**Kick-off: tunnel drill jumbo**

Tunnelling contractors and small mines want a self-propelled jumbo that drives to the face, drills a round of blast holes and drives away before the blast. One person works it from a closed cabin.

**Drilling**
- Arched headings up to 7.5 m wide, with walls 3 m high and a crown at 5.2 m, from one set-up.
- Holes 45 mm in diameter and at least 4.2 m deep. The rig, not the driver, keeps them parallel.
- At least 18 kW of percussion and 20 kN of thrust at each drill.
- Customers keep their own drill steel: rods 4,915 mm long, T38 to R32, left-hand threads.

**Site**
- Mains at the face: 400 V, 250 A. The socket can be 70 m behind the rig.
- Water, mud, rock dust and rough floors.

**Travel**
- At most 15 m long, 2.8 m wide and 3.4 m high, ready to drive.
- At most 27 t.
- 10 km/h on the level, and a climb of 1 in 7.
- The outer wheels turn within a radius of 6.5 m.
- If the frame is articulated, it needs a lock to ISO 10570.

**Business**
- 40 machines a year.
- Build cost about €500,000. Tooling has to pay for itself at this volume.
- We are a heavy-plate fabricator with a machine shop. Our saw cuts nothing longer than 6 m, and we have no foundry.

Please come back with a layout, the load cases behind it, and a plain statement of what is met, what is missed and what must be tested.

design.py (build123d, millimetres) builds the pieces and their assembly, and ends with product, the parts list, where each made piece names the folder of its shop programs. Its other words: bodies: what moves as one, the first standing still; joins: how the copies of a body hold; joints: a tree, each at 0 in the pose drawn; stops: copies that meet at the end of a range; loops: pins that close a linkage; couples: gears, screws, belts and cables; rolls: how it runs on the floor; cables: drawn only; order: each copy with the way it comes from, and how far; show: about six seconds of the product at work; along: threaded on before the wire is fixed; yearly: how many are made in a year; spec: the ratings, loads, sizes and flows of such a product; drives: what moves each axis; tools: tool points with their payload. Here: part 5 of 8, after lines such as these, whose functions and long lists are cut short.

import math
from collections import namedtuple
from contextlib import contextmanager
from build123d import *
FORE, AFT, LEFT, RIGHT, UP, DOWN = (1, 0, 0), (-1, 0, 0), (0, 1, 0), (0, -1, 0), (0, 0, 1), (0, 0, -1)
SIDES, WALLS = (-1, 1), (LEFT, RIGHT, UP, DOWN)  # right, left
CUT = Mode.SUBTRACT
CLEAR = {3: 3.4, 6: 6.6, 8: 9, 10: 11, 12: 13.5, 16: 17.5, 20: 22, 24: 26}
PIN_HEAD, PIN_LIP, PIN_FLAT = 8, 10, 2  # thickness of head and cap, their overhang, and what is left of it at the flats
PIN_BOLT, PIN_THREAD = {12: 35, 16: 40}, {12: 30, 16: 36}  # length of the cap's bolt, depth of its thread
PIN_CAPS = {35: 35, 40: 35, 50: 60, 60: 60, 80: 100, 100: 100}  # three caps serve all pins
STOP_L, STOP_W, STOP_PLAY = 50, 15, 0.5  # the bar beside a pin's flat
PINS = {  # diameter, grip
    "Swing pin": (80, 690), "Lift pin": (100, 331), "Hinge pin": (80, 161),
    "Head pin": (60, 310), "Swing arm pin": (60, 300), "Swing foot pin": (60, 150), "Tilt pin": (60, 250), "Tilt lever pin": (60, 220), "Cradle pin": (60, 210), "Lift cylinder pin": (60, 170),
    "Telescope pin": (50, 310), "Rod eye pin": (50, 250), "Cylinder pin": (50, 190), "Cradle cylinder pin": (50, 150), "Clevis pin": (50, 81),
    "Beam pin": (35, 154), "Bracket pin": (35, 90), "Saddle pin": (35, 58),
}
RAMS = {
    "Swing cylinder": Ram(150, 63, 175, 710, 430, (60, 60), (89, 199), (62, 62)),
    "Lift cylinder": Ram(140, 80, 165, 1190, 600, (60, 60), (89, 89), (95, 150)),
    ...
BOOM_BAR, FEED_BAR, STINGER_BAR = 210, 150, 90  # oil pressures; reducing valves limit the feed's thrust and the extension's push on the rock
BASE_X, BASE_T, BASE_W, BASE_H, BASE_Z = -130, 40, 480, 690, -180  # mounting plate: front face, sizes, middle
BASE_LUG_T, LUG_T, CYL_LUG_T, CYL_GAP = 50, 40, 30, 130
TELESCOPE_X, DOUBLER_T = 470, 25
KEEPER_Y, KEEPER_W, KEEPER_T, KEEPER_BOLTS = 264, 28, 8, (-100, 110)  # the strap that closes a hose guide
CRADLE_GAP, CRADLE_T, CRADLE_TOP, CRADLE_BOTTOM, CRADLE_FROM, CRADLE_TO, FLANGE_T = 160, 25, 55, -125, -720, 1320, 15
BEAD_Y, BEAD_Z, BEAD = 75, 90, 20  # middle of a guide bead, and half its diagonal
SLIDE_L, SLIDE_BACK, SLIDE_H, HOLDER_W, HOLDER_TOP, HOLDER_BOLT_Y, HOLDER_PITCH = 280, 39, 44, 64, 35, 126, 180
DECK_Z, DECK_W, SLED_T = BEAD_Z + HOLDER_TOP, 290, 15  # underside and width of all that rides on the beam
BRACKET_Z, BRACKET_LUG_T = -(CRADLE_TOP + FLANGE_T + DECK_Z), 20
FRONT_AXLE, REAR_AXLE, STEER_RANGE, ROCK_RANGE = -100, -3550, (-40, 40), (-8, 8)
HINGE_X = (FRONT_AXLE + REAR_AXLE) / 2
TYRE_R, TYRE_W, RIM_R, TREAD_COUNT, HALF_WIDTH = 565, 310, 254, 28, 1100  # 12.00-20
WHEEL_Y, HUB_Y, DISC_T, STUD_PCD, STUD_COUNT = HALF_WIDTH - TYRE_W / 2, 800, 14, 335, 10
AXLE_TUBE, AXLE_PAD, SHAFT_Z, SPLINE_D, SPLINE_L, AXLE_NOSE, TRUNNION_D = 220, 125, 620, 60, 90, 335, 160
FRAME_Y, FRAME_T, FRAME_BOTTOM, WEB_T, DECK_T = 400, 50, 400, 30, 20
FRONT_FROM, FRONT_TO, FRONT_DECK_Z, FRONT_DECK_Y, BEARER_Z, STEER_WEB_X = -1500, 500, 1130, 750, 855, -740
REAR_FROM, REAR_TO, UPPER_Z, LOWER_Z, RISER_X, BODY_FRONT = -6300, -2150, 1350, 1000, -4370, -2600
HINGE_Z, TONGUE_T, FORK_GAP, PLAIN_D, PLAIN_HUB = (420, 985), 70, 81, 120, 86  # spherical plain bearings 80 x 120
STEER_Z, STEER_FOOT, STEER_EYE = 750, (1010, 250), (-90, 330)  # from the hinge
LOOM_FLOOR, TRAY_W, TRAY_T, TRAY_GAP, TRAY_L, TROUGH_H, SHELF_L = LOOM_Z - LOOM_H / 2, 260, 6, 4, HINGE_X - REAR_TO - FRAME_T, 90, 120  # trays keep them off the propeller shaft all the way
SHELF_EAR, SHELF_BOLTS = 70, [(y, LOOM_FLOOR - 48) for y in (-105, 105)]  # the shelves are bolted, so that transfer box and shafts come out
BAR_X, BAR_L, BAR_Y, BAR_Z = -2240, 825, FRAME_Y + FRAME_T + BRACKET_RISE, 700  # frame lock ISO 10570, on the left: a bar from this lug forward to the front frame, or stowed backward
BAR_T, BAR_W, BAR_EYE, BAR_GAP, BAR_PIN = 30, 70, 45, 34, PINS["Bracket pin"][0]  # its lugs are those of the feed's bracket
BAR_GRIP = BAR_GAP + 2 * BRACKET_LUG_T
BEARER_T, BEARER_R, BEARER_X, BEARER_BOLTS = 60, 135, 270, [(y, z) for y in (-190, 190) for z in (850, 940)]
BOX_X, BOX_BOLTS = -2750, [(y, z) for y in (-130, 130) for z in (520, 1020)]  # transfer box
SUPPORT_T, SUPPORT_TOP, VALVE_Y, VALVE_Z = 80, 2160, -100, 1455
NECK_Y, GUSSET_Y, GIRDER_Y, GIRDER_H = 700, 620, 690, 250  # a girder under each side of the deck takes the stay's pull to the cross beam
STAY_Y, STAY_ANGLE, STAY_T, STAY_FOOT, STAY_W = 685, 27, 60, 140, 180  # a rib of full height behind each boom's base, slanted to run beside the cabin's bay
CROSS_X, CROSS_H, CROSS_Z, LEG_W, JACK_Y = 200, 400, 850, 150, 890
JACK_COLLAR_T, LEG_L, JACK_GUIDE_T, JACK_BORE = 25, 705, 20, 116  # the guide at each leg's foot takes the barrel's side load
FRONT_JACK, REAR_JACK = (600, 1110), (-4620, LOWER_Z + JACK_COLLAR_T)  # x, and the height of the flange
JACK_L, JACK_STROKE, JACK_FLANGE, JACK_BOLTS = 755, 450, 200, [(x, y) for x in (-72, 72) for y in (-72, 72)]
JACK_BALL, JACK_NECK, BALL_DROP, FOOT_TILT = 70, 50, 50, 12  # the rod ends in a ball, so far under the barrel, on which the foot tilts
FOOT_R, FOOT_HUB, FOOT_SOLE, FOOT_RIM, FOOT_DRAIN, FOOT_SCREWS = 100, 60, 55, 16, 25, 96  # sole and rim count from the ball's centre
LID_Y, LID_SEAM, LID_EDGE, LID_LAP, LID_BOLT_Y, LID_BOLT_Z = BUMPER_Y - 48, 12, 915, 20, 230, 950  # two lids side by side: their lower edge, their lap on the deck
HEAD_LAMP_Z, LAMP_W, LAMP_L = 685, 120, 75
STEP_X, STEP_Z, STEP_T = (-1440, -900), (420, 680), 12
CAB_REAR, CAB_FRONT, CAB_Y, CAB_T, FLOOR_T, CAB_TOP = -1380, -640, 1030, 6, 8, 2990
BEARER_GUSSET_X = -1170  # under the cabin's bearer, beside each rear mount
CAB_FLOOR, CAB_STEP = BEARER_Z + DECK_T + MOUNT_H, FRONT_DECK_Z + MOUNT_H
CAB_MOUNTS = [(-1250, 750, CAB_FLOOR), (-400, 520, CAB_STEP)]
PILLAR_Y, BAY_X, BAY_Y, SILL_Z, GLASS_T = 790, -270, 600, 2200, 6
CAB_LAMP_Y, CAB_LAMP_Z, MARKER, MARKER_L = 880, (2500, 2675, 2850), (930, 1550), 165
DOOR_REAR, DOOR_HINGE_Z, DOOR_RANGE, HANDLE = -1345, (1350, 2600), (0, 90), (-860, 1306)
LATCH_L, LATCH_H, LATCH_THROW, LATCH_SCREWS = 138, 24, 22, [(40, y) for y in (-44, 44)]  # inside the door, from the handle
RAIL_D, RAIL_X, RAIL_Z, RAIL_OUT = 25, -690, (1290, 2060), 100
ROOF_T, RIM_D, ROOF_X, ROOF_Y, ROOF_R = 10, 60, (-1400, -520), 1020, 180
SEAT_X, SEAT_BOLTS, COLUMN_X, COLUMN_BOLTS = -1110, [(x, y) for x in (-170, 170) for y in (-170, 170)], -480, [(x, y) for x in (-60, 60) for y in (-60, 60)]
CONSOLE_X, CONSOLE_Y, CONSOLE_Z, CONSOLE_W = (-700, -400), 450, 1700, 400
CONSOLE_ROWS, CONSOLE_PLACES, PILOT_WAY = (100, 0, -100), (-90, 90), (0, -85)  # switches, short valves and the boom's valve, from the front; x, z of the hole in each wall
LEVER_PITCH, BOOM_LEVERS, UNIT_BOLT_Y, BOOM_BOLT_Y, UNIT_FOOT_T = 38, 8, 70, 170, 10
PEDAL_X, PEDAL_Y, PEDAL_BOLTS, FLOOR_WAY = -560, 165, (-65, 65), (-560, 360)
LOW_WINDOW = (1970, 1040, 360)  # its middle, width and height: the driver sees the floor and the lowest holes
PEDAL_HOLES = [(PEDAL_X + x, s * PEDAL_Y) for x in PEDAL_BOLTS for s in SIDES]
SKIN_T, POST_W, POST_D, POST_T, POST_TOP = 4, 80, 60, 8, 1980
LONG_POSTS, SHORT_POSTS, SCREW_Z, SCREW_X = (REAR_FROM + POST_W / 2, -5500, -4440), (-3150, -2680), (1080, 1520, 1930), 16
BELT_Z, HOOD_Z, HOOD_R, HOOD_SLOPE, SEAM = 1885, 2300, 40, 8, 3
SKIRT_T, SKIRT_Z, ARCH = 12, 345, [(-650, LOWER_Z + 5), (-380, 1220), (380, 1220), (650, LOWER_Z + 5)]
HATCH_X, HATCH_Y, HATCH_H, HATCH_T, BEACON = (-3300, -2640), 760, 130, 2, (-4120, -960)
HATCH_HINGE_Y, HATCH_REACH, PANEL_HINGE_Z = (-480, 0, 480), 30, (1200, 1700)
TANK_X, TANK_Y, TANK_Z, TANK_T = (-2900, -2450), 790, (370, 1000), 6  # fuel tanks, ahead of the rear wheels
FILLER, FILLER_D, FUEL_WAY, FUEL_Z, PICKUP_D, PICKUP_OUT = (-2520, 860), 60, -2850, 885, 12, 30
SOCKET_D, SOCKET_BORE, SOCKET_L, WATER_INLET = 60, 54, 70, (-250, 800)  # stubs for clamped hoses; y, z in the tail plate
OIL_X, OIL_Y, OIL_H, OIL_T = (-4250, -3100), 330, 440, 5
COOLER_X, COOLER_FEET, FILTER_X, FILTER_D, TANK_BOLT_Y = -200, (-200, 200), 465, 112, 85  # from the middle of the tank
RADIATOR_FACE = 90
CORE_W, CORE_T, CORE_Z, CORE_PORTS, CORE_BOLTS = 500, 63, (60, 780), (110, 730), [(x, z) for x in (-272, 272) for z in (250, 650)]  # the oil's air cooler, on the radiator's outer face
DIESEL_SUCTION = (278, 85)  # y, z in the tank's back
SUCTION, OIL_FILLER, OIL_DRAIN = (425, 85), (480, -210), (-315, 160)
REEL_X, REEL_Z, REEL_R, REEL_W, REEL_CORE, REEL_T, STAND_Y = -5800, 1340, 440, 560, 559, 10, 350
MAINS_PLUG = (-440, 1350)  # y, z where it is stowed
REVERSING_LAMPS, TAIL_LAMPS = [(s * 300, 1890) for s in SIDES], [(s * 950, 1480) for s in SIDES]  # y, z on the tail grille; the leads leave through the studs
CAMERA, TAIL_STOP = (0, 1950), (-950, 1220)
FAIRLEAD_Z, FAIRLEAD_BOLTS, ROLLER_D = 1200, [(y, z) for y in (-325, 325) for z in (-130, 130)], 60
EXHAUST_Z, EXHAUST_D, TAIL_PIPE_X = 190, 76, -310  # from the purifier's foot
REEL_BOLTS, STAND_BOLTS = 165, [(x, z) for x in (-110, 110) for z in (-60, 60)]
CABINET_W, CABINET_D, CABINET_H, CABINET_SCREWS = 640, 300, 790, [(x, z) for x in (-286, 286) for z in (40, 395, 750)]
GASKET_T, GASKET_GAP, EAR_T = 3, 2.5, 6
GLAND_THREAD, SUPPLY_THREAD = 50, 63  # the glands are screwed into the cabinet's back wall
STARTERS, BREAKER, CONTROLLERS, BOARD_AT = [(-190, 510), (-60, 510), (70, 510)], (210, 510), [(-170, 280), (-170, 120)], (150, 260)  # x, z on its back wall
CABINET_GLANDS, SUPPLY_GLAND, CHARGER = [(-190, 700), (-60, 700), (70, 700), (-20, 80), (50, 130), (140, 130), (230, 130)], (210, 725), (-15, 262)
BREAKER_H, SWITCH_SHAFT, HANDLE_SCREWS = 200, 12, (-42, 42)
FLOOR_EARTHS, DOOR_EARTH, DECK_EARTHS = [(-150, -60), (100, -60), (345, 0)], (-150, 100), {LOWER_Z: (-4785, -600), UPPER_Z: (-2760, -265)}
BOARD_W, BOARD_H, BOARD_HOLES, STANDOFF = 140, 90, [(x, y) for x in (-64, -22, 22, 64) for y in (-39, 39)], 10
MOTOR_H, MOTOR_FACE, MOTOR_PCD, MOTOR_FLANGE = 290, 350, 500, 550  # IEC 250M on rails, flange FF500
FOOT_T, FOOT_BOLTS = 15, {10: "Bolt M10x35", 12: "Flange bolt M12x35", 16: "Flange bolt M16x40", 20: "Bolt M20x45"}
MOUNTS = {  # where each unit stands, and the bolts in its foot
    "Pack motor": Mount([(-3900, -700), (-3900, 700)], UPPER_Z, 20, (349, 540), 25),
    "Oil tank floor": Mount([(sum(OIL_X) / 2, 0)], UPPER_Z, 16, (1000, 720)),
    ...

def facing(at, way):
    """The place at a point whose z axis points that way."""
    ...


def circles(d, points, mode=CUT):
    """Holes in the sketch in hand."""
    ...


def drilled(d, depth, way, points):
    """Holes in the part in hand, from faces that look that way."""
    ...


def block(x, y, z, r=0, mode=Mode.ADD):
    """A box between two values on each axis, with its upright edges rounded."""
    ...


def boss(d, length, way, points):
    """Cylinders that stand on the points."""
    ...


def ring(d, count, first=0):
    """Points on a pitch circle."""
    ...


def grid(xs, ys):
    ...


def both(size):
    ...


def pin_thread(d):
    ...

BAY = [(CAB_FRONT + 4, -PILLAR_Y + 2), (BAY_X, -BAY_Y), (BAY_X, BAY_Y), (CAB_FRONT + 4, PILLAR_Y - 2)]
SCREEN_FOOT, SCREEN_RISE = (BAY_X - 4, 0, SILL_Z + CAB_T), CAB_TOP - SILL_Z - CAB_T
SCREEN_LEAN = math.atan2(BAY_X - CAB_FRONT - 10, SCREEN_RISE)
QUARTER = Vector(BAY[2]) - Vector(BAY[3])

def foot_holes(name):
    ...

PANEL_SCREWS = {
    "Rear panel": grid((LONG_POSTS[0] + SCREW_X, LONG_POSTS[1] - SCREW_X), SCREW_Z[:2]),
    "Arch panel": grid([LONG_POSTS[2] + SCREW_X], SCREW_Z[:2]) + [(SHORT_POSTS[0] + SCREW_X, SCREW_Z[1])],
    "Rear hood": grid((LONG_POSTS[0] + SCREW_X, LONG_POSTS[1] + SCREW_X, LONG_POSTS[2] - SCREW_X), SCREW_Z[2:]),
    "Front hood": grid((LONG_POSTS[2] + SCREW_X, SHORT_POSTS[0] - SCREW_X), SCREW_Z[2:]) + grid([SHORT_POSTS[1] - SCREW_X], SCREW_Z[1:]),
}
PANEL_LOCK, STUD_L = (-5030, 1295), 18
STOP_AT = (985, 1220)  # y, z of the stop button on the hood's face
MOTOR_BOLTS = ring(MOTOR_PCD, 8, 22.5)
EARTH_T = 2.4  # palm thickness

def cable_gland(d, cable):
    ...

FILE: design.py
def make_supply_gland():
    return cable_gland(SUPPLY_THREAD, 45)


def wall_unit(w, h):
    """Switchgear with a mounting ear at each end."""
    with BuildPart() as p:
        block(both(w / 2), both(95), (0, EAR_T), 5)
        block(both(w / 2), both(72), (EAR_T, h), 5)
        drilled(CLEAR[6], EAR_T, UP, [(0, y, EAR_T) for y in both(85)])
    return p.part


def make_motor_starter():
    return wall_unit(110, 160)


def make_twin_starter():
    return wall_unit(100, 140)


def make_main_switch():
    """Its shaft reaches through the door."""
    with BuildPart() as p:
        add(wall_unit(120, BREAKER_H))
        block(both(SWITCH_SHAFT / 2), both(SWITCH_SHAFT / 2), (BREAKER_H, CABINET_D + GASKET_GAP + 20))
    return p.part


def make_switch_handle():
    with BuildPart() as p:
        block(both(34), both(54), (0, EAR_T), 8)
        boss(60, 26, UP, [(0, 0, 0)])
        block((-30, 70), both(11), (26, 50), 8)
        block(both(SWITCH_SHAFT / 2 + 0.2), both(SWITCH_SHAFT / 2 + 0.2), (0, 24), mode=CUT)
        drilled(CLEAR[6], EAR_T, UP, [(0, y, EAR_T) for y in HANDLE_SCREWS])
    return p.part


def make_charger():
    return wall_unit(100, 70)


def make_controller():
    return wall_unit(140, 50)


def make_standoff():
    with BuildPart() as p:
        with BuildSketch():
            RegularPolygon(2.75, 6, major_radius=False)
        extrude(amount=STANDOFF)
        boss(3, 6, DOWN, [(0, 0, 0)])
        drilled(3, 7, UP, [(0, 0, STANDOFF)])
    return p.part


def make_relay_board():
    with BuildPart() as p:
        with BuildSketch():
            Rectangle(BOARD_W, BOARD_H)
            circles(3.2, BOARD_HOLES)
        extrude(amount=1.6)
    return p.part


# ---------------------------------------------------------------- putting it together
places, bodies, joins, joints, loops, stops, couples, drives, tools, cables = {}, {}, [], [], [], [], [], [], [], []
benches = [[]]  # the order of assembly, and those of the groups in hand


def step(copies, way=None, travel=0, **more):
    benches[-1].append({"put": list(copies), **({"from": list(way), "travel": travel} if way else {}), **more})


@contextmanager
def aside(name, way, travel=0, **more):
    """What is put inside is built as a group, which then goes in that way."""
    benches.append([])
    yield
    steps = benches.pop()
    benches[-1].append({"group": name, "steps": steps})
    step(["@" + name], way, travel, **more)


def toward(way, s):
    return tuple(s * v for v in way)


def flip(s):
    """Turns a flat piece over for the other hand."""
    return (0 if s > 0 else 180, 0, 0)


class Link:
    """A body, and the point from which its pieces are placed."""

    def __init__(self, name, origin=(0, 0, 0)):
        self.name, self.origin = name, Vector(origin)
        bodies.setdefault(name, [])

    def at(self, *point):
        return [round(v, 3) for v in self.origin + Vector(*point)]

    def moved(self, *point):
        return Link(self.name, self.at(*point))

    def child(self, name, kind, point, axis, span=None, **more):
        """A body on a joint of this one, with the same name and its origin on the joint."""
        joints.append({"name": name, "type": kind, "on": self.name, "moves": name, "at": self.at(point), "axis": list(axis), **({"range": list(span)} if span else {}), **more})
        return Link(name, self.at(point))

    def add(self, piece, place=(0, 0, 0), turn=(0, 0, 0), **held):
        """Places a copy; held names its joins: weld=[copies]."""
        places.setdefault(piece, []).append(Pos(self.origin) * (place if isinstance(place, Location) else Location(place, turn)))
        copy = f"{piece}-{len(places[piece])}"
        bodies[self.name].append(copy)
        joins.extend([copy, other, how] for how, others in held.items() for other in others)
        return copy

    def put(self, piece, place=(0, 0, 0), way=None, travel=300, turn=(0, 0, 0), **held):
        copy = self.add(piece, place, turn, **held)
        step([copy], way, travel)
        return copy

    def bolts(self, piece, way, points, *onward):
        """Bolts or screws whose heads bear on the points; onward: their further way out."""
        copies, travel = [self.add(piece, facing(p, way)) for p in points], int(piece.rpartition("x")[2]) + 5
        step(copies, path=[list(toward(way, travel)), *onward]) if onward else step(copies, way, travel)
        return copies

    def seat(self, piece, middle, way, root, lug):
        """Welds a pin's stop on its lug, to the root side of the eye."""
        d, grip = PINS[piece]
        self.put("Pin stop", Plane(Vector(middle) + Vector(way) * grip / 2, root, way).location * Pos(d / 2 + PIN_FLAT + STOP_PLAY, 0, 0), way, 20, weld=[lug])
        return piece, middle, way, root

    def pin(self, piece, middle, way, root, *onward):
        """A pin that comes from that way, with its cap and bolt; onward: their further way out."""
        d, grip = PINS[piece]
        back, thread = toward(way, -1), pin_thread(d)
        end = Vector(middle) + Vector(back) * grip / 2
        copy = self.put(piece, Plane(end, root, way).location, way, grip + 5)
        cap = self.add(f"Pin cap {PIN_CAPS[d]}", facing(end, back))
        step([cap], path=[list(toward(back, 10)), *onward])
        self.bolts(f"Flange bolt M{thread}x{PIN_BOLT[thread]}", back, [end + Vector(back) * PIN_HEAD], *onward)
        return copy

    def nipple(self, point, way):
        self.put("Grease nipple", facing(point, way), way, 20)

    def shims(self, d, middle, axis, reach, way):
        """One on each side of a link, so far from its middle; they slide in before the pin."""
        for s in SIDES:
            self.put(f"Fork shim {d}", facing(Vector(middle) + Vector(axis) * s * reach, toward(axis, s)), way, 200)

    def bushes(self, piece, middle, axis, width, seat):
        for s in SIDES:
            self.put(piece, facing(Vector(middle) + Vector(axis) * s * width / 2, toward(axis, s)), toward(axis, s), 100, press=[seat])


def cylinder(piece, barrel, a, rod, b, axis, way, travel, **more):
    """A cylinder from a to b, its barrel and rod on those links; its valve looks along (b - a) x axis, turned round."""
    line = Vector(b) - Vector(a)
    plane = Plane(a, x_dir=line, z_dir=line.cross(Vector(axis)))
    pair = [Link(barrel).add(piece + " barrel", plane.location), Link(rod).add(piece + " rod", plane.location * Pos(line.length - RAMS[piece].closed, 0, 0))]
    step(pair, way, travel, **more)
    return pair


def swinging_cylinder(name, piece, on, a, moves, b, axis, way, travel, **more):
    """A cylinder that is pinned at both ends and closes a loop."""
    ram, line = RAMS[piece], Vector(b) - Vector(a)
    span = [round(ram.closed + k * ram.stroke - line.length, 2) for k in (0, 1)]
    barrel = Link(on.name).child(name + " barrel", "hinge", a, axis)
    rod = barrel.child(name + " rod", "slide", (0, 0, 0), tuple(line.normalized()), span)
    loops.append({"between": [rod.name, moves.name], "at": list(b), "axis": list(axis)})
    pair = cylinder(piece, barrel.name, a, rod.name, b, axis, way, travel, **more)
    stops.extend({"joint": rod.name, "at": end, "between": pair} for end in span)
    return pair


def drive(link, by, rated, speed, brake=True):
    """Relief valves open a tenth over the working pressure."""
    drives.append({"joint": link.name, "by": by, "rated": round(rated), "peak": round(1.1 * rated), "speed": speed, "brake": brake})


def push(piece, bar=BOOM_BAR):
    return math.pi / 40 * RAMS[piece].bore ** 2 * bar


def pull(piece, bar=BOOM_BAR):
    return math.pi / 40 * (RAMS[piece].bore ** 2 - RAMS[piece].rod ** 2) * bar


def slide(link, x, s, up, thickness, way):
    """A V slide on one bead; up is -1 on the lower beads. Its play is set within the bolt holes. link counts from the beam's axis."""
    turn = {(1, 1): (0, 0, 0), (-1, 1): (0, 0, 180), (1, -1): (0, 180, 0), (-1, -1): (180, 0, 0)}[s, up]
    holder = link.put("Slide holder", (x, s * BEAD_Y, up * BEAD_Z), way, 100, turn)
    link.bolts(f"Flange bolt M12x{thickness + 20}", (0, 0, up), [(x + dx, s * HOLDER_BOLT_Y, up * (DECK_Z + thickness)) for dx in both(HOLDER_PITCH / 2)])
    piece = link.put("Slide piece", (x, s * BEAD_Y, up * BEAD_Z), (0, -s, 0), 31, turn)
    link.bolts("Bolt M6x40", (0, s, 0), [(x, s * (BEAD_Y + HOLDER_W), up * BEAD_Z)])
    return holder, piece


def fit_unit(link, piece, what, way, travel, place, **held):
    """The two parts of one bought unit, which go in together."""
    pair = [link.add(piece, place, **held), link.add(what, place)]
    step(pair, way, travel)
    return pair


def fit_axle(link, piece, x, end, way, travel, *inside):
    """An axle with its two hubs, and what else comes in it; gives the axle and the hubs' links."""
    parts, hubs = [link.add(piece, (x, 0, TYRE_R))], []
    for s, hand in zip(SIDES, ("right", "left")):
        hubs.append(link.child(f"{end} {hand} wheel", "hinge", (x, s * WHEEL_Y, TYRE_R), LEFT))
        parts.append(hubs[-1].add("Wheel hub", facing((0, 0, 0), (0, s, 0))))
        drive(hubs[-1], [parts[0], parts[-1]], 10000, 340)  # 1020 Nm x 2 x 22 x 0.9, shared by four wheels; their one motor sits on the transfer box
    step([*parts, *inside], way, travel)
    return parts[0], hubs


def fit_leg(frame, jack, s, way, *on):
    x, y, foot = jack[0], s * JACK_Y, jack[1] - JACK_COLLAR_T - LEG_L
    leg = frame.put("Jack leg", (x, y, foot), way, LEG_L, weld=on)
    frame.put("Jack collar", (x, y, jack[1]), UP, 400, weld=[leg])
    frame.put("Jack guide", (x, y, foot), DOWN, weld=[leg])
    return leg


def fit_jack(frame, name, x, y, z):
    leg = frame.child(name, "slide", (x, y, z), DOWN, (0, JACK_STROKE))
    pair = [frame.add("Jack barrel", (x, y, z)), leg.add("Jack rod")]
    step(pair, UP, JACK_L + 100)
    frame.bolts("Flange bolt M16x40", UP, [(x + dx, y + dy, z + DECK_T) for dx, dy in JACK_BOLTS])
    foot = leg.child(name + " foot", "ball", (0, 0, -JACK_L - BALL_DROP), UP, both(FOOT_TILT), slack=True)
    foot.put("Jack foot", way=DOWN, travel=60)
    for k in SIDES:
        foot.put("Foot keeper", (0, 0, FOOT_RIM), (k, 0, 0), 80, (0, 0, 90 - 90 * k))
    for dx, dy in ring(FOOT_SCREWS, 4, 45):
        step([foot.add("Screw M8x16", (dx, dy, FOOT_RIM + KEEPER_T))], path=[[0, 0, 17], [dx, dy, 0]])
    stops.extend({"joint": name, "at": end, "between": pair} for end in (0, JACK_STROKE))
    drive(leg, pair, math.pi / 40 * 100**2 * BOOM_BAR, 50)


def fit_lock_lugs(frame, x, side):
    """Gives the lower and the upper one."""
    return [frame.put("Bracket lug", (x, BAR_Y, BAR_Z + k * (BAR_GAP + BRACKET_LUG_T) / 2), LEFT, 100, (90, 0, 0), weld=[side]) for k in SIDES]


def fit_lock_bar(r, lugs):
    """Drawn stowed: it lies on the lower lugs, and a pin goes through each end."""
    bar = r.add("Lock bar", (BAR_X - BAR_L / 2, BAR_Y, BAR_Z - (BAR_GAP - BAR_T) / 2), rests=[lower for lower, _ in lugs.values()])
    step([bar], path=[[0, 110, 0], [1100, 0, 0]])
    for x, (_, upper) in lugs.items():
        step([r.add("Lock pin", (x, BAR_Y, BAR_Z + BAR_GRIP / 2), rests=[upper])], path=[[0, 0, BAR_GRIP + 30], [0, 110, 0], [1100, 0, 0]])


def fit_hose_shelf(frame, x, k):
    """On the face at x, which looks forward if k is 1."""
    step([frame.add("Hose shelf", (x, 0, 0), (0, 0, 90 - 90 * k))], path=[[5 * k, 0, 30], [0, 260, 0], [0, 0, 800]])
    frame.bolts("Flange bolt M8x25", (k, 0, 0), [(x + k * TRAY_T, y, z) for y, z in SHELF_BOLTS], [0, 0, -700])


def fit_front_frame(f):
    side_y, support_x, cross_x = FRAME_Y + FRAME_T / 2, BASE_X - BASE_T, FRONT_TO + CROSS_X / 2
    bulkhead = f.put("Front bulkhead", (FRONT_FROM, 0, 0))
    sides = [f.put("Front side", (0, s * side_y, 0), (0, s, 0), weld=[bulkhead]) for s in SIDES]
    for s, side in zip(SIDES, sides):
        f.put("Axle seat", (FRONT_AXLE, 0, TYRE_R + AXLE_PAD), DOWN, 400, (0, 0, 90 - 90 * s), weld=[side])
    web = f.put("Steering web", (STEER_WEB_X, 0, 0), UP, 700, weld=sides)
    tongues = [f.put("Hinge tongue", (HINGE_X, 0, z), AFT, weld=[bulkhead]) for z in HINGE_Z]
    f.put("Hose trough", (FRONT_FROM + FRAME_T, 0, 0), UP, 500, weld=[bulkhead, web])
    f.put("Hose tray", (FRONT_FROM, 0, LOOM_FLOOR), AFT, weld=[bulkhead])
    fit_lock_lugs(f, BAR_X + BAR_L, sides[1])
    heels = []
    for s in SIDES:
        foot = Vector(HINGE_X + STEER_FOOT[0], s * STEER_FOOT[1], STEER_Z)
        lugs = [f.put("Front steering lug", foot + (0, 0, k * (CYL_GAP + CYL_LUG_T) / 2), AFT, 100, weld=[web]) for k in SIDES]
        heels.append(f.seat("Cylinder pin", foot, DOWN, FORE, lugs[0]))
    cross = f.put("Cross beam", (cross_x, LEG_W / 2 - JACK_Y, CROSS_Z), FORE, weld=sides)
    deck = f.put("Front deck", (0, 0, FRONT_DECK_Z), UP, weld=sides)
    support = f.put("Boom support", (support_x, 0, 0), UP, weld=[deck])
    bearer = f.put("Cab bearer", (0, 0, BEARER_Z), UP, 400, weld=sides)
    bumper = f.put("Bumper", way=FORE, weld=[cross])
    lid = f.put("Lid wall", way=FORE, weld=[bumper])
    for s in SIDES:
        out = (0, s, 0)
        f.put("Lid end", (0, s * (LID_Y + CAB_T / 2), 0), out, weld=[lid])
        f.put("Support gusset", (support_x, s * GUSSET_Y, FRONT_DECK_Z), UP, 1100, weld=[deck, support])
        stay = Location((support_x - SUPPORT_T, s * STAY_Y, FRONT_DECK_Z), (0, 0, 180 - s * STAY_ANGLE)) * Pos(0, s * STAY_T / 2, 0)
        f.put("Support stay", stay, UP, 1100, weld=[deck, support])
        f.put("Deck girder", (0, s * GIRDER_Y, FRONT_DECK_Z - DECK_T), out, 500, weld=[deck, cross])
        f.put("Support rib", (support_x, s * side_y, FRONT_DECK_Z), UP, 1100, weld=[deck, support])
        leg = fit_leg(f, FRONT_JACK, s, out, cross)
        f.put("Collar rib", (FRONT_JACK[0], s * (JACK_Y + LEG_W / 2), FRONT_JACK[1]), out, 100, (0, 0, 90 - 90 * s), weld=[leg])
        f.put("Lamp pad", (FRONT_JACK[0] + LEG_W / 2, s * JACK_Y, HEAD_LAMP_Z), FORE, weld=[leg])
        wall = f.put("Fender wall", (FRONT_AXLE, s * (FRONT_DECK_Y + CAB_T / 2), TYRE_R), out, 500, weld=[deck])
        f.put("Fender", (FRONT_AXLE, s * (HALF_WIDTH - 10 + FRONT_DECK_Y + CAB_T) / 2, TYRE_R), out, 500, weld=[wall])
        f.put("Support gusset", Plane((BEARER_GUSSET_X, s * (FRAME_Y + FRAME_T), BEARER_Z), out, DOWN).location, out, 700, weld=[bearer, sides[s > 0]])
        hangers = [f.put("Step hanger", (x + k * (20 + STEP_T / 2), 0, 0), DOWN, turn=(0, 0, 90 - 90 * s), weld=[bearer]) for x, k in zip(STEP_X, (1, -1))]
        for z in STEP_Z:
            f.put("Step tread", (sum(STEP_X) / 2, s * (HALF_WIDTH - 120), z), out, weld=hangers)
    return tongues, heels


def fit_rear_frame(r):
    side_y, skirt_y = FRAME_Y + FRAME_T / 2, HALF_WIDTH - SKIRT_T / 2
    bulkhead = r.put("Rear bulkhead", (REAR_TO, 0, 0))
    sides = [r.put("Rear side", (0, s * side_y, 0), AFT, weld=[bulkhead]) for s in SIDES]
    r.put("Gearbox web", (BOX_X, 0, 0), DOWN, 900, weld=sides)
    for k in SIDES:
        r.put("Axle web", (REAR_AXLE + k * (BEARER_X + BEARER_T + WEB_T / 2), 0, 0), UP, 700, weld=sides)
    tail = r.put("Tail plate", (REAR_FROM, 0, 0), AFT, weld=sides)
    seats = []
    for z, outer in zip(HINGE_Z, SIDES):
        forks = [r.put("Hinge fork", (HINGE_X, 0, z + k * (FORK_GAP + LUG_T) / 2), FORE, weld=[bulkhead]) for k in SIDES]
        seats.append(r.seat("Hinge pin", (HINGE_X, 0, z), (0, 0, outer), AFT, forks[outer > 0]))
    r.put("Hose tray", (REAR_TO + FRAME_T, 0, LOOM_FLOOR - TRAY_T - TRAY_GAP), FORE, turn=(0, 0, 180), weld=[bulkhead])
    fit_lock_bar(r, {x: fit_lock_lugs(r, x, sides[1]) for x in (BAR_X, BAR_X - BAR_L)})
    for s in SIDES:
        tip = Vector(HINGE_X + STEER_EYE[0], s * STEER_EYE[1], STEER_Z)
        lugs = [r.put("Rear steering lug", tip + (0, 0, k * (CYL_GAP + CYL_LUG_T) / 2), FORE, 400, (0, 0, 180), weld=[bulkhead]) for k in SIDES]
        seats.append(r.seat("Cylinder pin", tip, UP, AFT, lugs[1]))
    for k, x in zip(SIDES, (REAR_FROM, REAR_FROM + WEB_T)):
        r.put("Hose socket", facing((x, *WATER_INLET), (k, 0, 0)), (k, 0, 0), 50, weld=[tail])
    upper = r.put("Upper deck", (0, 0, UPPER_Z), UP, weld=sides)
    lower = r.put("Lower deck", (0, 0, LOWER_Z), UP, 500, weld=[*sides, tail])
    posts, keepers = [], []
    for s, side in zip(SIDES, sides):
        out, turn = (0, s, 0), (0, 0, 90 - 90 * s)
        well = r.put("Wheel well", (RISER_X + DECK_T / 2, 0, 0), out, 700, turn, weld=[side, upper, lower])
        r.put("Deck bracket", (BODY_FRONT - 10 - DECK_T, 0, 0), out, 700, turn, weld=[side, upper])
        r.put("Rear skirt", (0, s * skirt_y, 0), out, weld=[lower, tail])
        r.put("Side skirt", (0, s * skirt_y, 0), out, weld=[lower, well])
        fit_leg(r, REAR_JACK, s, DOWN, lower, r.put("Leg brace", (0, s * JACK_Y, 0), DOWN, 600, weld=[well, lower]))
        keepers.append(r.put("Latch keeper", (PANEL_LOCK[0], s * (HALF_WIDTH - SKIN_T - CAB_T / 2), 0), UP, weld=[lower]))
        r.put("Reel stand", (REEL_X, s * (STAND_Y + DECK_T / 2), REEL_Z), UP, 400, weld=[lower])
        x, z = sum(TANK_X) / 2, sum(TANK_Z) / 2
        bearer = r.put("Tank bearer", (x, s * (FRAME_Y + FRAME_T), FRAME_BOTTOM + 135), out, 700, turn, weld=[side])
        with aside(f"fuel tank {s + 1}", out, 500):
            wall = r.put("Fuel wall", (x, s * (TANK_Y - TANK_T / 2), z))
            r.put("Pickup tube", (FUEL_WAY, s * (TANK_Y - TANK_T - PICKUP_OUT), FUEL_Z), out, 60, turn, weld=[wall])
            shell = r.put("Fuel shell", (x, 0, z), out, 400, flip(s), weld=[wall])
            r.put("Fuel floor", (x, 0, TANK_Z[0] + TANK_T / 2), DOWN, turn=flip(s), weld=[shell, wall])
            top = r.put("Fuel top", (x, 0, TANK_Z[1] - TANK_T / 2), UP, turn=flip(s), weld=[shell, wall])
            r.put("Filler", (FILLER[0], s * FILLER[1], TANK_Z[1]), UP, weld=[top])
        joins.append([wall, bearer, "weld"])
        y = s * (HALF_WIDTH - SKIN_T - POST_D / 2)
        posts.append([r.put("Long post", (x, y, LOWER_Z), UP, 1000, turn, weld=[lower]) for x in LONG_POSTS][0])
        for x in SHORT_POSTS:
            r.put("Short post", (x, y, UPPER_Z), UP, 700, turn, weld=[upper])
    grille = r.put("Tail grille", (REAR_FROM, 0, 0), AFT, weld=[*posts, lower])
    for y, z in REVERSING_LAMPS:
        r.put("Lamp pad", (REAR_FROM - SKIN_T, y, z), AFT, turn=(0, 0, 180), weld=[grille])
    return seats, keepers


def fit_rear_drive(r):
    step([r.add("Transfer box", (BOX_X, 0, SHAFT_Z))], path=[[85, 0, 0], [0, 0, -900]])
    r.bolts("Screw M20x70", AFT, [(BOX_X - WEB_T, y, z) for y, z in BOX_BOLTS])
    rock = r.child("axle rocking", "hinge", (REAR_AXLE, 0, SHAFT_Z), FORE, ROCK_RANGE, holds_by="load")
    with aside("rear axle", DOWN, 800):
        axle, hubs = fit_axle(Link(rock.name), "Rear axle", REAR_AXLE, "rear", None, 0, r.add("Axle pinion", (REAR_AXLE + AXLE_NOSE, 0, SHAFT_Z)))
        for k in SIDES:
            with aside(f"axle bearer {k + 1}", (k, 0, 0), 100):
                bearer = r.put("Axle bearer", (REAR_AXLE + k * (BEARER_X + BEARER_T / 2), 0, SHAFT_Z))
                r.put("Trunnion bush", Plane((REAR_AXLE + k * BEARER_X, 0, SHAFT_Z), DOWN, (-k, 0, 0)).location, (-k, 0, 0), 80, press=[bearer])
                r.nipple((REAR_AXLE + k * (BEARER_X + BEARER_T / 2), 0, SHAFT_Z - BEARER_R), DOWN)
        r.put("Rear shaft", (BOX_X - 80, 0, SHAFT_Z), FORE, 120)
    for k in SIDES:
        r.bolts("Bolt M24x80", (k, 0, 0), [(REAR_AXLE + k * (BEARER_X + BEARER_T + WEB_T), y, z) for y, z in BEARER_BOLTS])
    for s in SIDES:
        r.bolts("Flange bolt M12x35", AFT, [(BOX_X - 94, y, SHAFT_Z + z) for y, z in ring(100, 4, 45) if y * s > 0], [0, s * 60, 0], [0, 0, -600])
    stops.extend({"joint": rock.name, "at": end, "between": [axle, f"Rear side-{n}"]} for n, end in enumerate(ROCK_RANGE, 1))
    return hubs


def bolt_down(r, name):
    mount = MOUNTS[name]
    r.bolts(FOOT_BOLTS[mount.bolt], UP, [(x + dx, y + dy, mount.deck + mount.foot) for x, y in mount.at for dx, dy in foot_holes(name)])


def fit_earth(link, point, way, barrel):
    link.put("Earth lug", Plane(point, barrel, way).location, way, 20)
    link.bolts("Screw M8x16", way, [Vector(point) + Vector(way) * EARTH_T])


def fit_nuts(link, d, way, points, travel=25):
    step([link.add(f"Nut M{d}", facing(p, way)) for p in points], way, travel)


def fit_oil_tank(tank):
    floor, top = tank.put("Oil tank floor"), FOOT_T + OIL_H
    shell = tank.put("Oil tank shell", (0, 0, FOOT_T), UP, weld=[floor])
    ends = [tank.put(piece, (k * (OIL_X[1] - OIL_X[0] - OIL_T) / 2, 0, FOOT_T), (k, 0, 0), weld=[floor, shell]) for k, piece in zip(SIDES, ("Oil tank back", "Oil tank end"))]
    tank.put("Hose socket", facing(((OIL_X[0] - OIL_X[1]) / 2, DIESEL_SUCTION[0], FOOT_T + DIESEL_SUCTION[1]), AFT), AFT, weld=ends[:1])
    for k, x in zip(SIDES, COOLER_FEET):
        tank.put("Hose socket", facing((SUCTION[0], k * OIL_Y, FOOT_T + SUCTION[1]), (0, k, 0)), (0, k, 0), weld=[shell])
        tank.put("Tank pad", (COOLER_X + x, 0, top), UP, weld=[shell])
    tank.put("Filter flange", (FILTER_X, 0, top), UP, weld=[shell])
    tank.put("Filler", (*OIL_FILLER, top), UP, weld=[shell])
    tank.put("Side plug", facing((*OIL_DRAIN, 0), DOWN), DOWN, 30)
    tank.put("Oil cooler", (COOLER_X, 0, top + FOOT_T), UP)
    tank.put("Return filter", (FILTER_X, 0, top + FOOT_T), UP, 320)
    tank.bolts("Flange bolt M8x25", UP, [(x, y, top + 2 * FOOT_T) for x, y in grid((*(COOLER_X + x for x in COOLER_FEET), FILTER_X), both(TANK_BOLT_Y))])

def fit_cabinet(cabinet):
    floor, box, wall, front = cabinet.put("Cabinet floor"), cabinet.moved(0, 0, FOOT_T), CABINET_D / 2 - CAB_T, -CABINET_D / 2 - GASKET_GAP
    shell = box.put("Cabinet shell", way=UP, weld=[floor])
    box.put("Cabinet top", (0, 0, CABINET_H), UP, weld=[shell])
    for point, barrel in zip(FLOOR_EARTHS, (FORE, FORE, LEFT)):
        fit_earth(box, (*point, 0), UP, barrel)
    for gland, points in (("Cable gland", CABINET_GLANDS), ("Supply gland", [SUPPLY_GLAND])):
        step([box.add(gland, facing((x, CABINET_D / 2, z), LEFT)) for x, z in points], LEFT, 20)
    for piece, points, ears in (("Twin starter", STARTERS[:1], 0), ("Motor starter", STARTERS[1:], 0), ("Main switch", [BREAKER], 0), ("Charger", [CHARGER], 0), ("Controller", CONTROLLERS, 90)):
        step([box.add(piece, facing((x, wall, z), RIGHT) * Rot(0, 0, ears)) for x, z in points], RIGHT, 100)
        box.bolts("Screw M6x12", RIGHT, [(x + d * (ears > 0), wall - EAR_T, z + d * (ears == 0)) for x, z in points for d in both(85)])
    holes = [(BOARD_AT[0] + x, BOARD_AT[1] + z) for x, z in BOARD_HOLES]
    step([box.add("Standoff", facing((x, wall, z), RIGHT)) for x, z in holes], RIGHT, 20)
    box.put("Relay board", facing((BOARD_AT[0], wall - STANDOFF, BOARD_AT[1]), RIGHT), RIGHT, 320)
    box.bolts("Screw M3x6", RIGHT, [(x, wall - STANDOFF - 1.6, z) for x, z in holes])
    box.put("Cabinet gasket", (0, -CABINET_D / 2, 0), RIGHT, glue=[shell])
    with aside("cabinet door", RIGHT, 300):
        x, z = DOOR_EARTH
        box.put("Cabinet door", (0, front, 0))
        box.bolts("Flange bolt M8x25", RIGHT, [(x, front - CAB_T, z)])
        box.put("Earth lug", Plane((x, front, z), FORE, LEFT).location, LEFT, 20)
        fit_nuts(box, 8, LEFT, [(x, front + EARTH_T, z)])
        box.put("Switch handle", facing((BREAKER[0], front - CAB_T, BREAKER[1]), RIGHT), RIGHT, 30)
        box.bolts("Screw M6x12", RIGHT, [(BREAKER[0], front - CAB_T - EAR_T, BREAKER[1] + z) for z in HANDLE_SCREWS])
    box.bolts("Screw M8x16", RIGHT, [(x, front - CAB_T, z) for x, z in CABINET_SCREWS])


def fit_machinery(r):
    stand = lambda name, k=0: r.moved(*MOUNTS[name].at[k], MOUNTS[name].deck)
    step([stand("Diesel engine").add("Diesel engine")], path=[[0, 0, 20], [-300, 0, 0], [0, 0, 1400]])
    bolt_down(r, "Diesel engine")
    fit_reel(r)
    with aside("oil tank", UP, 700):
        fit_oil_tank(stand("Oil tank floor"))
    bolt_down(r, "Oil tank floor")
    for k in range(2):
        pack = stand("Pack motor", k)
        with aside(f"power pack {k + 1}", UP, 700):
            pack.put("Pack motor")
            pack.put("Pack pumps", (MOTOR_FACE, 0, MOTOR_H), FORE)
            pack.bolts("Flange bolt M16x40", FORE, [(MOTOR_FACE + 20, y, MOTOR_H + z) for y, z in MOTOR_BOLTS])
    bolt_down(r, "Pack motor")
    for name in ("Air receiver", "Water pump", "Battery", "Battery switch", "Lubricator", "Carrier valve", "Radiator", "Compressor", "Exhaust purifier"):
        units = [stand(name, k).add(name) for k in range(len(MOUNTS[name].at))]
        step(units, UP, 1100)
        bolt_down(r, name)
    stand("Radiator").put("Air-oil cooler", (0, RADIATOR_FACE, 0), UP, 1100)
    stand("Radiator").bolts("Bolt M10x35", LEFT, [(x, RADIATOR_FACE + EAR_T, z) for x, z in CORE_BOLTS])
    stand("Exhaust purifier").put("Tail pipe", (TAIL_PIPE_X, 0, EXHAUST_Z), AFT, 200, clamp=units)
    with aside("cabinet", UP, 1100):
        fit_cabinet(stand("Cabinet floor"))
    bolt_down(r, "Cabinet floor")
    for (deck, point), barrel in zip(DECK_EARTHS.items(), (RIGHT, AFT)):
        fit_earth(r, (*point, deck), UP, barrel)


def fit_reel(r):
    reel = r.child("cable reel", "hinge", (REEL_X, 0, REEL_Z), LEFT)
    hub, units = r.moved(REEL_X, 0, REEL_Z), []
    with aside("cable reel", UP, 1200):
        drum = reel.put("Reel drum", facing((0, 0, 0), LEFT))
        for s in SIDES:
            reel.put("Reel flange", facing((0, s * REEL_W / 2, 0), (0, s, 0)), (0, s, 0), weld=[drum])
        step([reel.add("Trailing cable", facing((0, 0, 0), LEFT))], in_place="wound")
        for s, case, rotor in ((-1, "Slip ring case", "Slip ring rotor"), (1, "Reel motor", "Reel motor shaft")):
            place = facing((0, s * (STAND_Y + DECK_T), 0), (0, s, 0))
            units = [hub.add(case, place), reel.add(rotor, place)]
            step(units, (0, s, 0), 100)
            for x, z in ring(REEL_BOLTS, 4, 45):
                reel.bolts("Bolt M10x35", (0, s, 0), [(x, s * (REEL_W / 2 + REEL_T + FOOT_T), z)], [6 * x, 0, 6 * z])
    for s in SIDES:
        hub.bolts("Flange bolt M12x35", (0, s, 0), [(x, s * (STAND_Y + DECK_T + FOOT_T), z) for x, z in STAND_BOLTS])
    drive(reel, units, 500, 90)


def fit_hatch(r, hood):
    """Its friction hinges hold it at any angle."""
    axis = (HATCH_X[0] - HATCH_T - HATCH_REACH, HOOD_Z + 14)
    lid = Link(r.child("hatch", "hinge", (axis[0], 0, axis[1]), RIGHT, DOOR_RANGE).name)
    with aside("hatch", UP, 100):
        hatch = lid.put("Hatch", (HATCH_X[0], 0, HOOD_Z))
        ends = [lid.put("Hatch end", (x + k * HATCH_T / 2, 0, HOOD_Z), (k, 0, 0), weld=[hatch]) for x, k in zip(HATCH_X, SIDES)]
        for y in HATCH_HINGE_Y:
            place = Plane((axis[0], y, axis[1]), FORE, RIGHT).location
            pair = [r.add("Hatch hinge", place, weld=[hood]), lid.add("Hatch knuckle", place, weld=ends[:1])]
            step(pair, AFT, 50)
    joints[-1]["holds_by"] = pair
    stops.extend([{"joint": lid.name, "at": 0, "between": [hatch, hood]}, {"joint": lid.name, "at": DOOR_RANGE[1], "between": pair}])


def fit_service_door(r, s, hand, keeper):
    """The middle panel hangs on the rear one."""
    out, inward, middle, hinge = (0, s, 0), (0, -s, 0), (0, s * (HALF_WIDTH - SKIN_T / 2), 0), (LONG_POSTS[1] - 10, s * (HALF_WIDTH + 14))
    door = Link(r.child(f"{hand} panel", "hinge", (*hinge, PANEL_HINGE_Z[0]), (0, 0, s), DOOR_RANGE, after={f"{hand} panel latch": LATCH_THROW}).name)
    pivot, lock = joints[-1], Plane((PANEL_LOCK[0], s * (HALF_WIDTH - SKIN_T), PANEL_LOCK[1]), DOWN, inward)
    bolt = Link(door.child(f"{hand} panel latch", "slide", lock.origin, UP, (0, LATCH_THROW), holds_by="hand").name)
    with aside(f"{hand} panels", out, 300):
        wall, leaf = r.put("Rear panel", middle), door.put("Middle panel", middle, out)
        for z in PANEL_HINGE_Z:
            pair = [r.add("Panel hinge", (*hinge, z), flip(s), weld=[wall]), door.add("Panel knuckle", (*hinge, z), flip(s), weld=[leaf])]
            step(pair, out, 50)
    latch = [door.add("Latch case", lock.location), bolt.add("Latch bolt", lock.location)]
    step(latch, path=[[0, 0, 25], list(toward(inward, 20)), [0, 0, 900]])
    door.bolts("Screw M6x12", inward, [lock.from_local_coords((x, y, EAR_T)) for x, y in LATCH_SCREWS])
    door.put("Panel handle", facing((PANEL_LOCK[0], s * HALF_WIDTH, PANEL_LOCK[1]), out), out, 30)
    pivot["holds_by"] = [latch[1], keeper]
    stops.extend([{"joint": door.name, "at": 0, "between": [leaf, keeper]}, {"joint": door.name, "at": DOOR_RANGE[1], "between": pair}])
    stops.extend({"joint": bolt.name, "at": end, "between": latch} for end in (0, LATCH_THROW))


def fit_covers(r, keepers):
    screws = lambda name, s: r.bolts("Screw M8x16", (0, s, 0), [(x, s * HALF_WIDTH, z) for x, z in PANEL_SCREWS[name]])
    with aside("front hood", UP, 1400):
        hood = r.put("Front hood")
        r.put("Hood face", (BODY_FRONT, 0, 0), FORE, weld=[hood])
        fit_hatch(r, hood)
        r.put("Beacon", (*BEACON, HOOD_Z), UP, 30)
        fit_nuts(r, 10, DOWN, [(*BEACON, HOOD_Z - SKIN_T)])
    fit_unit(r, "Stop station", "Stop button", FORE, 50, facing((BODY_FRONT, *STOP_AT), FORE) * Rot(0, 0, 90))
    r.bolts("Flange bolt M8x25", FORE, [(BODY_FRONT + UNIT_FOOT_T, STOP_AT[0], STOP_AT[1] + z) for z in both(70)])
    fit_nuts(r, 8, AFT, [(BODY_FRONT - SKIN_T, STOP_AT[0], STOP_AT[1] + z) for z in both(70)], 500)
    r.put("Mains plug", Plane((REAR_FROM - SKIN_T, *MAINS_PLUG), RIGHT, AFT).location, AFT, 30)
    fit_nuts(r, 10, FORE, [(REAR_FROM, *MAINS_PLUG)])
    back = REAR_FROM - SKIN_T
    for y, z in REVERSING_LAMPS:
        fit_unit(r, "Work lamp", "Lamp lens", AFT, 30, facing((back - DOUBLER_T, y, z), AFT))
    for piece, points in (("Tail lamp", TAIL_LAMPS), ("Camera", [CAMERA])):
        step([r.add(piece, facing((back, y, z), AFT)) for y, z in points], AFT, 30)
        fit_nuts(r, 10, FORE, [(REAR_FROM, y, z) for y, z in points])
    fit_unit(r, "Stop station", "Stop button", AFT, 50, facing((back, *TAIL_STOP), AFT) * Rot(0, 0, 90))
    r.bolts("Flange bolt M8x25", AFT, [(back - UNIT_FOOT_T, TAIL_STOP[0], TAIL_STOP[1] + z) for z in both(70)])
    fit_nuts(r, 8, FORE, [(REAR_FROM, TAIL_STOP[0], TAIL_STOP[1] + z) for z in both(70)])
    r.put("Fairlead", (REAR_FROM - SKIN_T, 0, FAIRLEAD_Z), AFT)
    r.bolts("Bolt M10x35", AFT, [(REAR_FROM - SKIN_T - FOOT_T, y, FAIRLEAD_Z + z) for y, z in FAIRLEAD_BOLTS])
    fit_nuts(r, 10, FORE, [(REAR_FROM, y, FAIRLEAD_Z + z) for y, z in FAIRLEAD_BOLTS])
    for s, hand, keeper in zip(SIDES, ("right", "left"), keepers):
        fit_service_door(r, s, hand, keeper)
    r.put("Rear hood", way=UP, travel=500)
    for s in SIDES:
        r.put("Arch panel", (0, s * (HALF_WIDTH - SKIN_T / 2), 0), (0, s, 0))
        for name in PANEL_SCREWS:
            screws(name, s)


def fit_cabin(f):
    low, high = CAB_FLOOR + FLOOR_T, CAB_STEP + FLOOR_T
    floor = f.put("Cab floor")
    for (x, y, z), s in grid(CAB_MOUNTS, SIDES):
        f.put("Mount washer", (x, s * y, z + FLOOR_T), UP, 50, weld=[floor])
    back = f.put("Cab back", way=UP, weld=[floor])
    pillars = [f.put("Cab pillar", (0, 0, (CAB_TOP + high) / 2), UP, 1900, flip(s), weld=[floor]) for s in SIDES]
    consoles = [(sum(CONSOLE_X) / 2, s * CONSOLE_Y) for s in SIDES]
    for x, y in consoles:
        side = f.put("Console side", (x, y - CONSOLE_W / 2, CONSOLE_Z), UP, 1900, weld=[floor])
        f.put("Console", (x, y, CONSOLE_Z), UP, 1900, weld=[floor, side])
    bay = f.put("Cab bay", way=FORE, travel=500, weld=[floor])
    sill = f.put("Cab sill", (0, 0, SILL_Z), UP, 900, weld=[bay])
    ceiling = f.put("Cab ceiling", (0, 0, CAB_TOP), UP, weld=[back, *pillars])
    rims = [f.put("Roof rim", (0, 0, CAB_TOP + ROOF_T + RIM_D / 2), UP, turn=flip(s), weld=[ceiling]) for s in SIDES]
    f.put("Cab roof", (0, 0, CAB_TOP + ROOF_T + RIM_D), UP, weld=rims)
    screen = Location(SCREEN_FOOT, (0, -math.degrees(SCREEN_LEAN), 0))
    frame = f.put("Screen frame", screen, FORE, 500, weld=[sill, ceiling])
    quarters, marker_x = [], CAB_FRONT + MARKER_L
    for s, pillar in zip(SIDES, pillars):
        turn = Location((BAY[3][0], s * BAY[3][1], SILL_Z + CAB_T), (0, 0, s * math.degrees(math.atan2(QUARTER.Y, QUARTER.X))))
        quarters.append((turn, f.put("Quarter frame", turn * Pos(0, -s * CAB_T / 2, 0), (0.45, s * 0.9, 0), 500, weld=[sill])))
        f.put("Lamp plate", (CAB_FRONT, s * (CAB_LAMP_Y + 30), CAB_LAMP_Z[1]), FORE, 500, weld=[pillar])
        box = f.put("Marker box", (CAB_FRONT, s * MARKER[0], MARKER[1]), FORE, weld=[pillar])
        f.put("Marker face", (marker_x, s * MARKER[0], MARKER[1]), FORE, weld=[box])
    by_door = [[-460, 0, 0], [0, -1600, 0]]
    for piece, s in (("Drive pedal", -1), ("Brake pedal", 1)):
        step([f.add(piece, (PEDAL_X, s * PEDAL_Y, high))], path=[[0, 0, 20], *by_door])
    f.bolts("Bolt M10x35", UP, [(x, y, high + FOOT_T) for x, y in PEDAL_HOLES if x < PEDAL_X], *by_door)
    f.bolts("Bolt M10x35", UP, [(x, y, high + FOOT_T) for x, y in PEDAL_HOLES if x > PEDAL_X], [0, -65, 0], *by_door)
    step([f.add("Steering column", (COLUMN_X, 0, high))], path=[[0, 0, 20], *by_door])
    f.bolts("Bolt M10x35", UP, [(COLUMN_X + x, y, high + FOOT_T) for x, y in COLUMN_BOLTS], *by_door)
    switches = (("Boom controller",), ("Stop station", "Stop button"), ("Display",), ("Switch panel",))
    short = [y + dy for _, y in consoles for dy in CONSOLE_PLACES]
    for dx, units, ys, bolt in zip(CONSOLE_ROWS, (switches, [("Lever valve",)] * 4, [("Boom lever valve",)] * 2), (short, short, both(CONSOLE_Y)), (UNIT_BOLT_Y, UNIT_BOLT_Y, BOOM_BOLT_Y)):
        for unit, y in zip(units, ys):
            step([f.add(name, (sum(CONSOLE_X) / 2 + dx, y, CONSOLE_Z)) for name in unit], path=[[0, 0, 20], *by_door])
            f.bolts("Flange bolt M8x25", UP, [(sum(CONSOLE_X) / 2 + dx, y + dy, CONSOLE_Z + UNIT_FOOT_T) for dy in both(bolt)], *by_door)
    step([f.add("Seat", (SEAT_X, 0, low))], path=[[75, 0, 20], by_door[1]])
    f.bolts("Bolt M10x35", UP, [(SEAT_X + x, y, low + FOOT_T) for x, y in SEAT_BOLTS])
    fit_nuts(f, 10, DOWN, [(SEAT_X + x, y, CAB_FLOOR) for x, y in SEAT_BOLTS] + [(COLUMN_X + x, y, CAB_STEP) for x, y in COLUMN_BOLTS] + [(x, y, CAB_STEP) for x, y in PEDAL_HOLES])
    f.put("Lower pane", (BAY_X, 0, LOW_WINDOW[0]), FORE, glue=[bay])
    f.put("Windscreen", screen, FORE, 500, glue=[frame])
    f.put("Rear pane", (CAB_REAR, 0, 2460), AFT, glue=[back])
    for s, (turn, quarter) in zip(SIDES, quarters):
        f.put("Quarter pane", turn * Pos(0, s * GLASS_T / 2, 0), (0.9, s * 0.45, 0), 500, glue=[quarter])
        for z in CAB_LAMP_Z:
            fit_unit(f, "Work lamp", "Lamp lens", FORE, 30, facing((CAB_FRONT + FLANGE_T, s * (CAB_LAMP_Y + 30), z), FORE))
        f.put("Marker lamp", facing((marker_x + STEP_T, s * MARKER[0], MARKER[1]), FORE), FORE, 30)
    return back, pillars


def fit_door(f, s, hand, back, pillar):
    out, inward, hinge = (0, s, 0), (0, -s, 0), (DOOR_REAR - 10, s * (CAB_Y + 14))
    door = Link(f.child(f"{hand} door", "hinge", (*hinge, DOOR_HINGE_Z[0]), (0, 0, s), DOOR_RANGE, after={f"{hand} latch": LATCH_THROW}).name)
    pivot, lock = joints[-1], Plane((HANDLE[0], s * CAB_Y, HANDLE[1]), FORE, inward)
    bolt = Link(door.child(f"{hand} latch", "slide", lock.origin, AFT, (0, LATCH_THROW)).name)
    with aside(f"{hand} door", None, path=[[-16, 0, 0], list(toward(out, 300))]):
        leaf = door.put("Cab door", (0, s * (CAB_Y + CAB_T / 2), 0))
        door.put("Hand rail", (RAIL_X, s * (CAB_Y + CAB_T), sum(RAIL_Z) / 2), out, turn=flip(s), weld=[leaf])
        for z in DOOR_HINGE_Z:
            pair = [f.add("Hinge leaf", (*hinge, z), flip(s), weld=[back]), door.add("Hinge knuckle", (*hinge, z), flip(s), weld=[leaf])]
            step(pair, out, 50)
        latch = [door.add("Latch case", lock.location), bolt.add("Latch bolt", lock.location)]
        step(latch, inward, 50)
        door.bolts("Screw M6x12", inward, [lock.from_local_coords((x, y, EAR_T)) for x, y in LATCH_SCREWS])
    seal = door.put("Window seal", (0, s * (CAB_Y + CAB_T + 1.5), 0), out, glue=[leaf])
    door.put("Door pane", (0, s * (CAB_Y + CAB_T + 3 + GLASS_T / 2), 0), out, glue=[seal])
    door.put("Door handle", facing((HANDLE[0], s * (CAB_Y + CAB_T), HANDLE[1]), out), out, 30)
    pivot["holds_by"] = [latch[1], pillar]
    stops.extend([{"joint": door.name, "at": 0, "between": [leaf, pillar]}, {"joint": door.name, "at": DOOR_RANGE[1], "between": pair}])
    stops.extend({"joint": bolt.name, "at": end, "between": latch} for end in (0, LATCH_THROW))
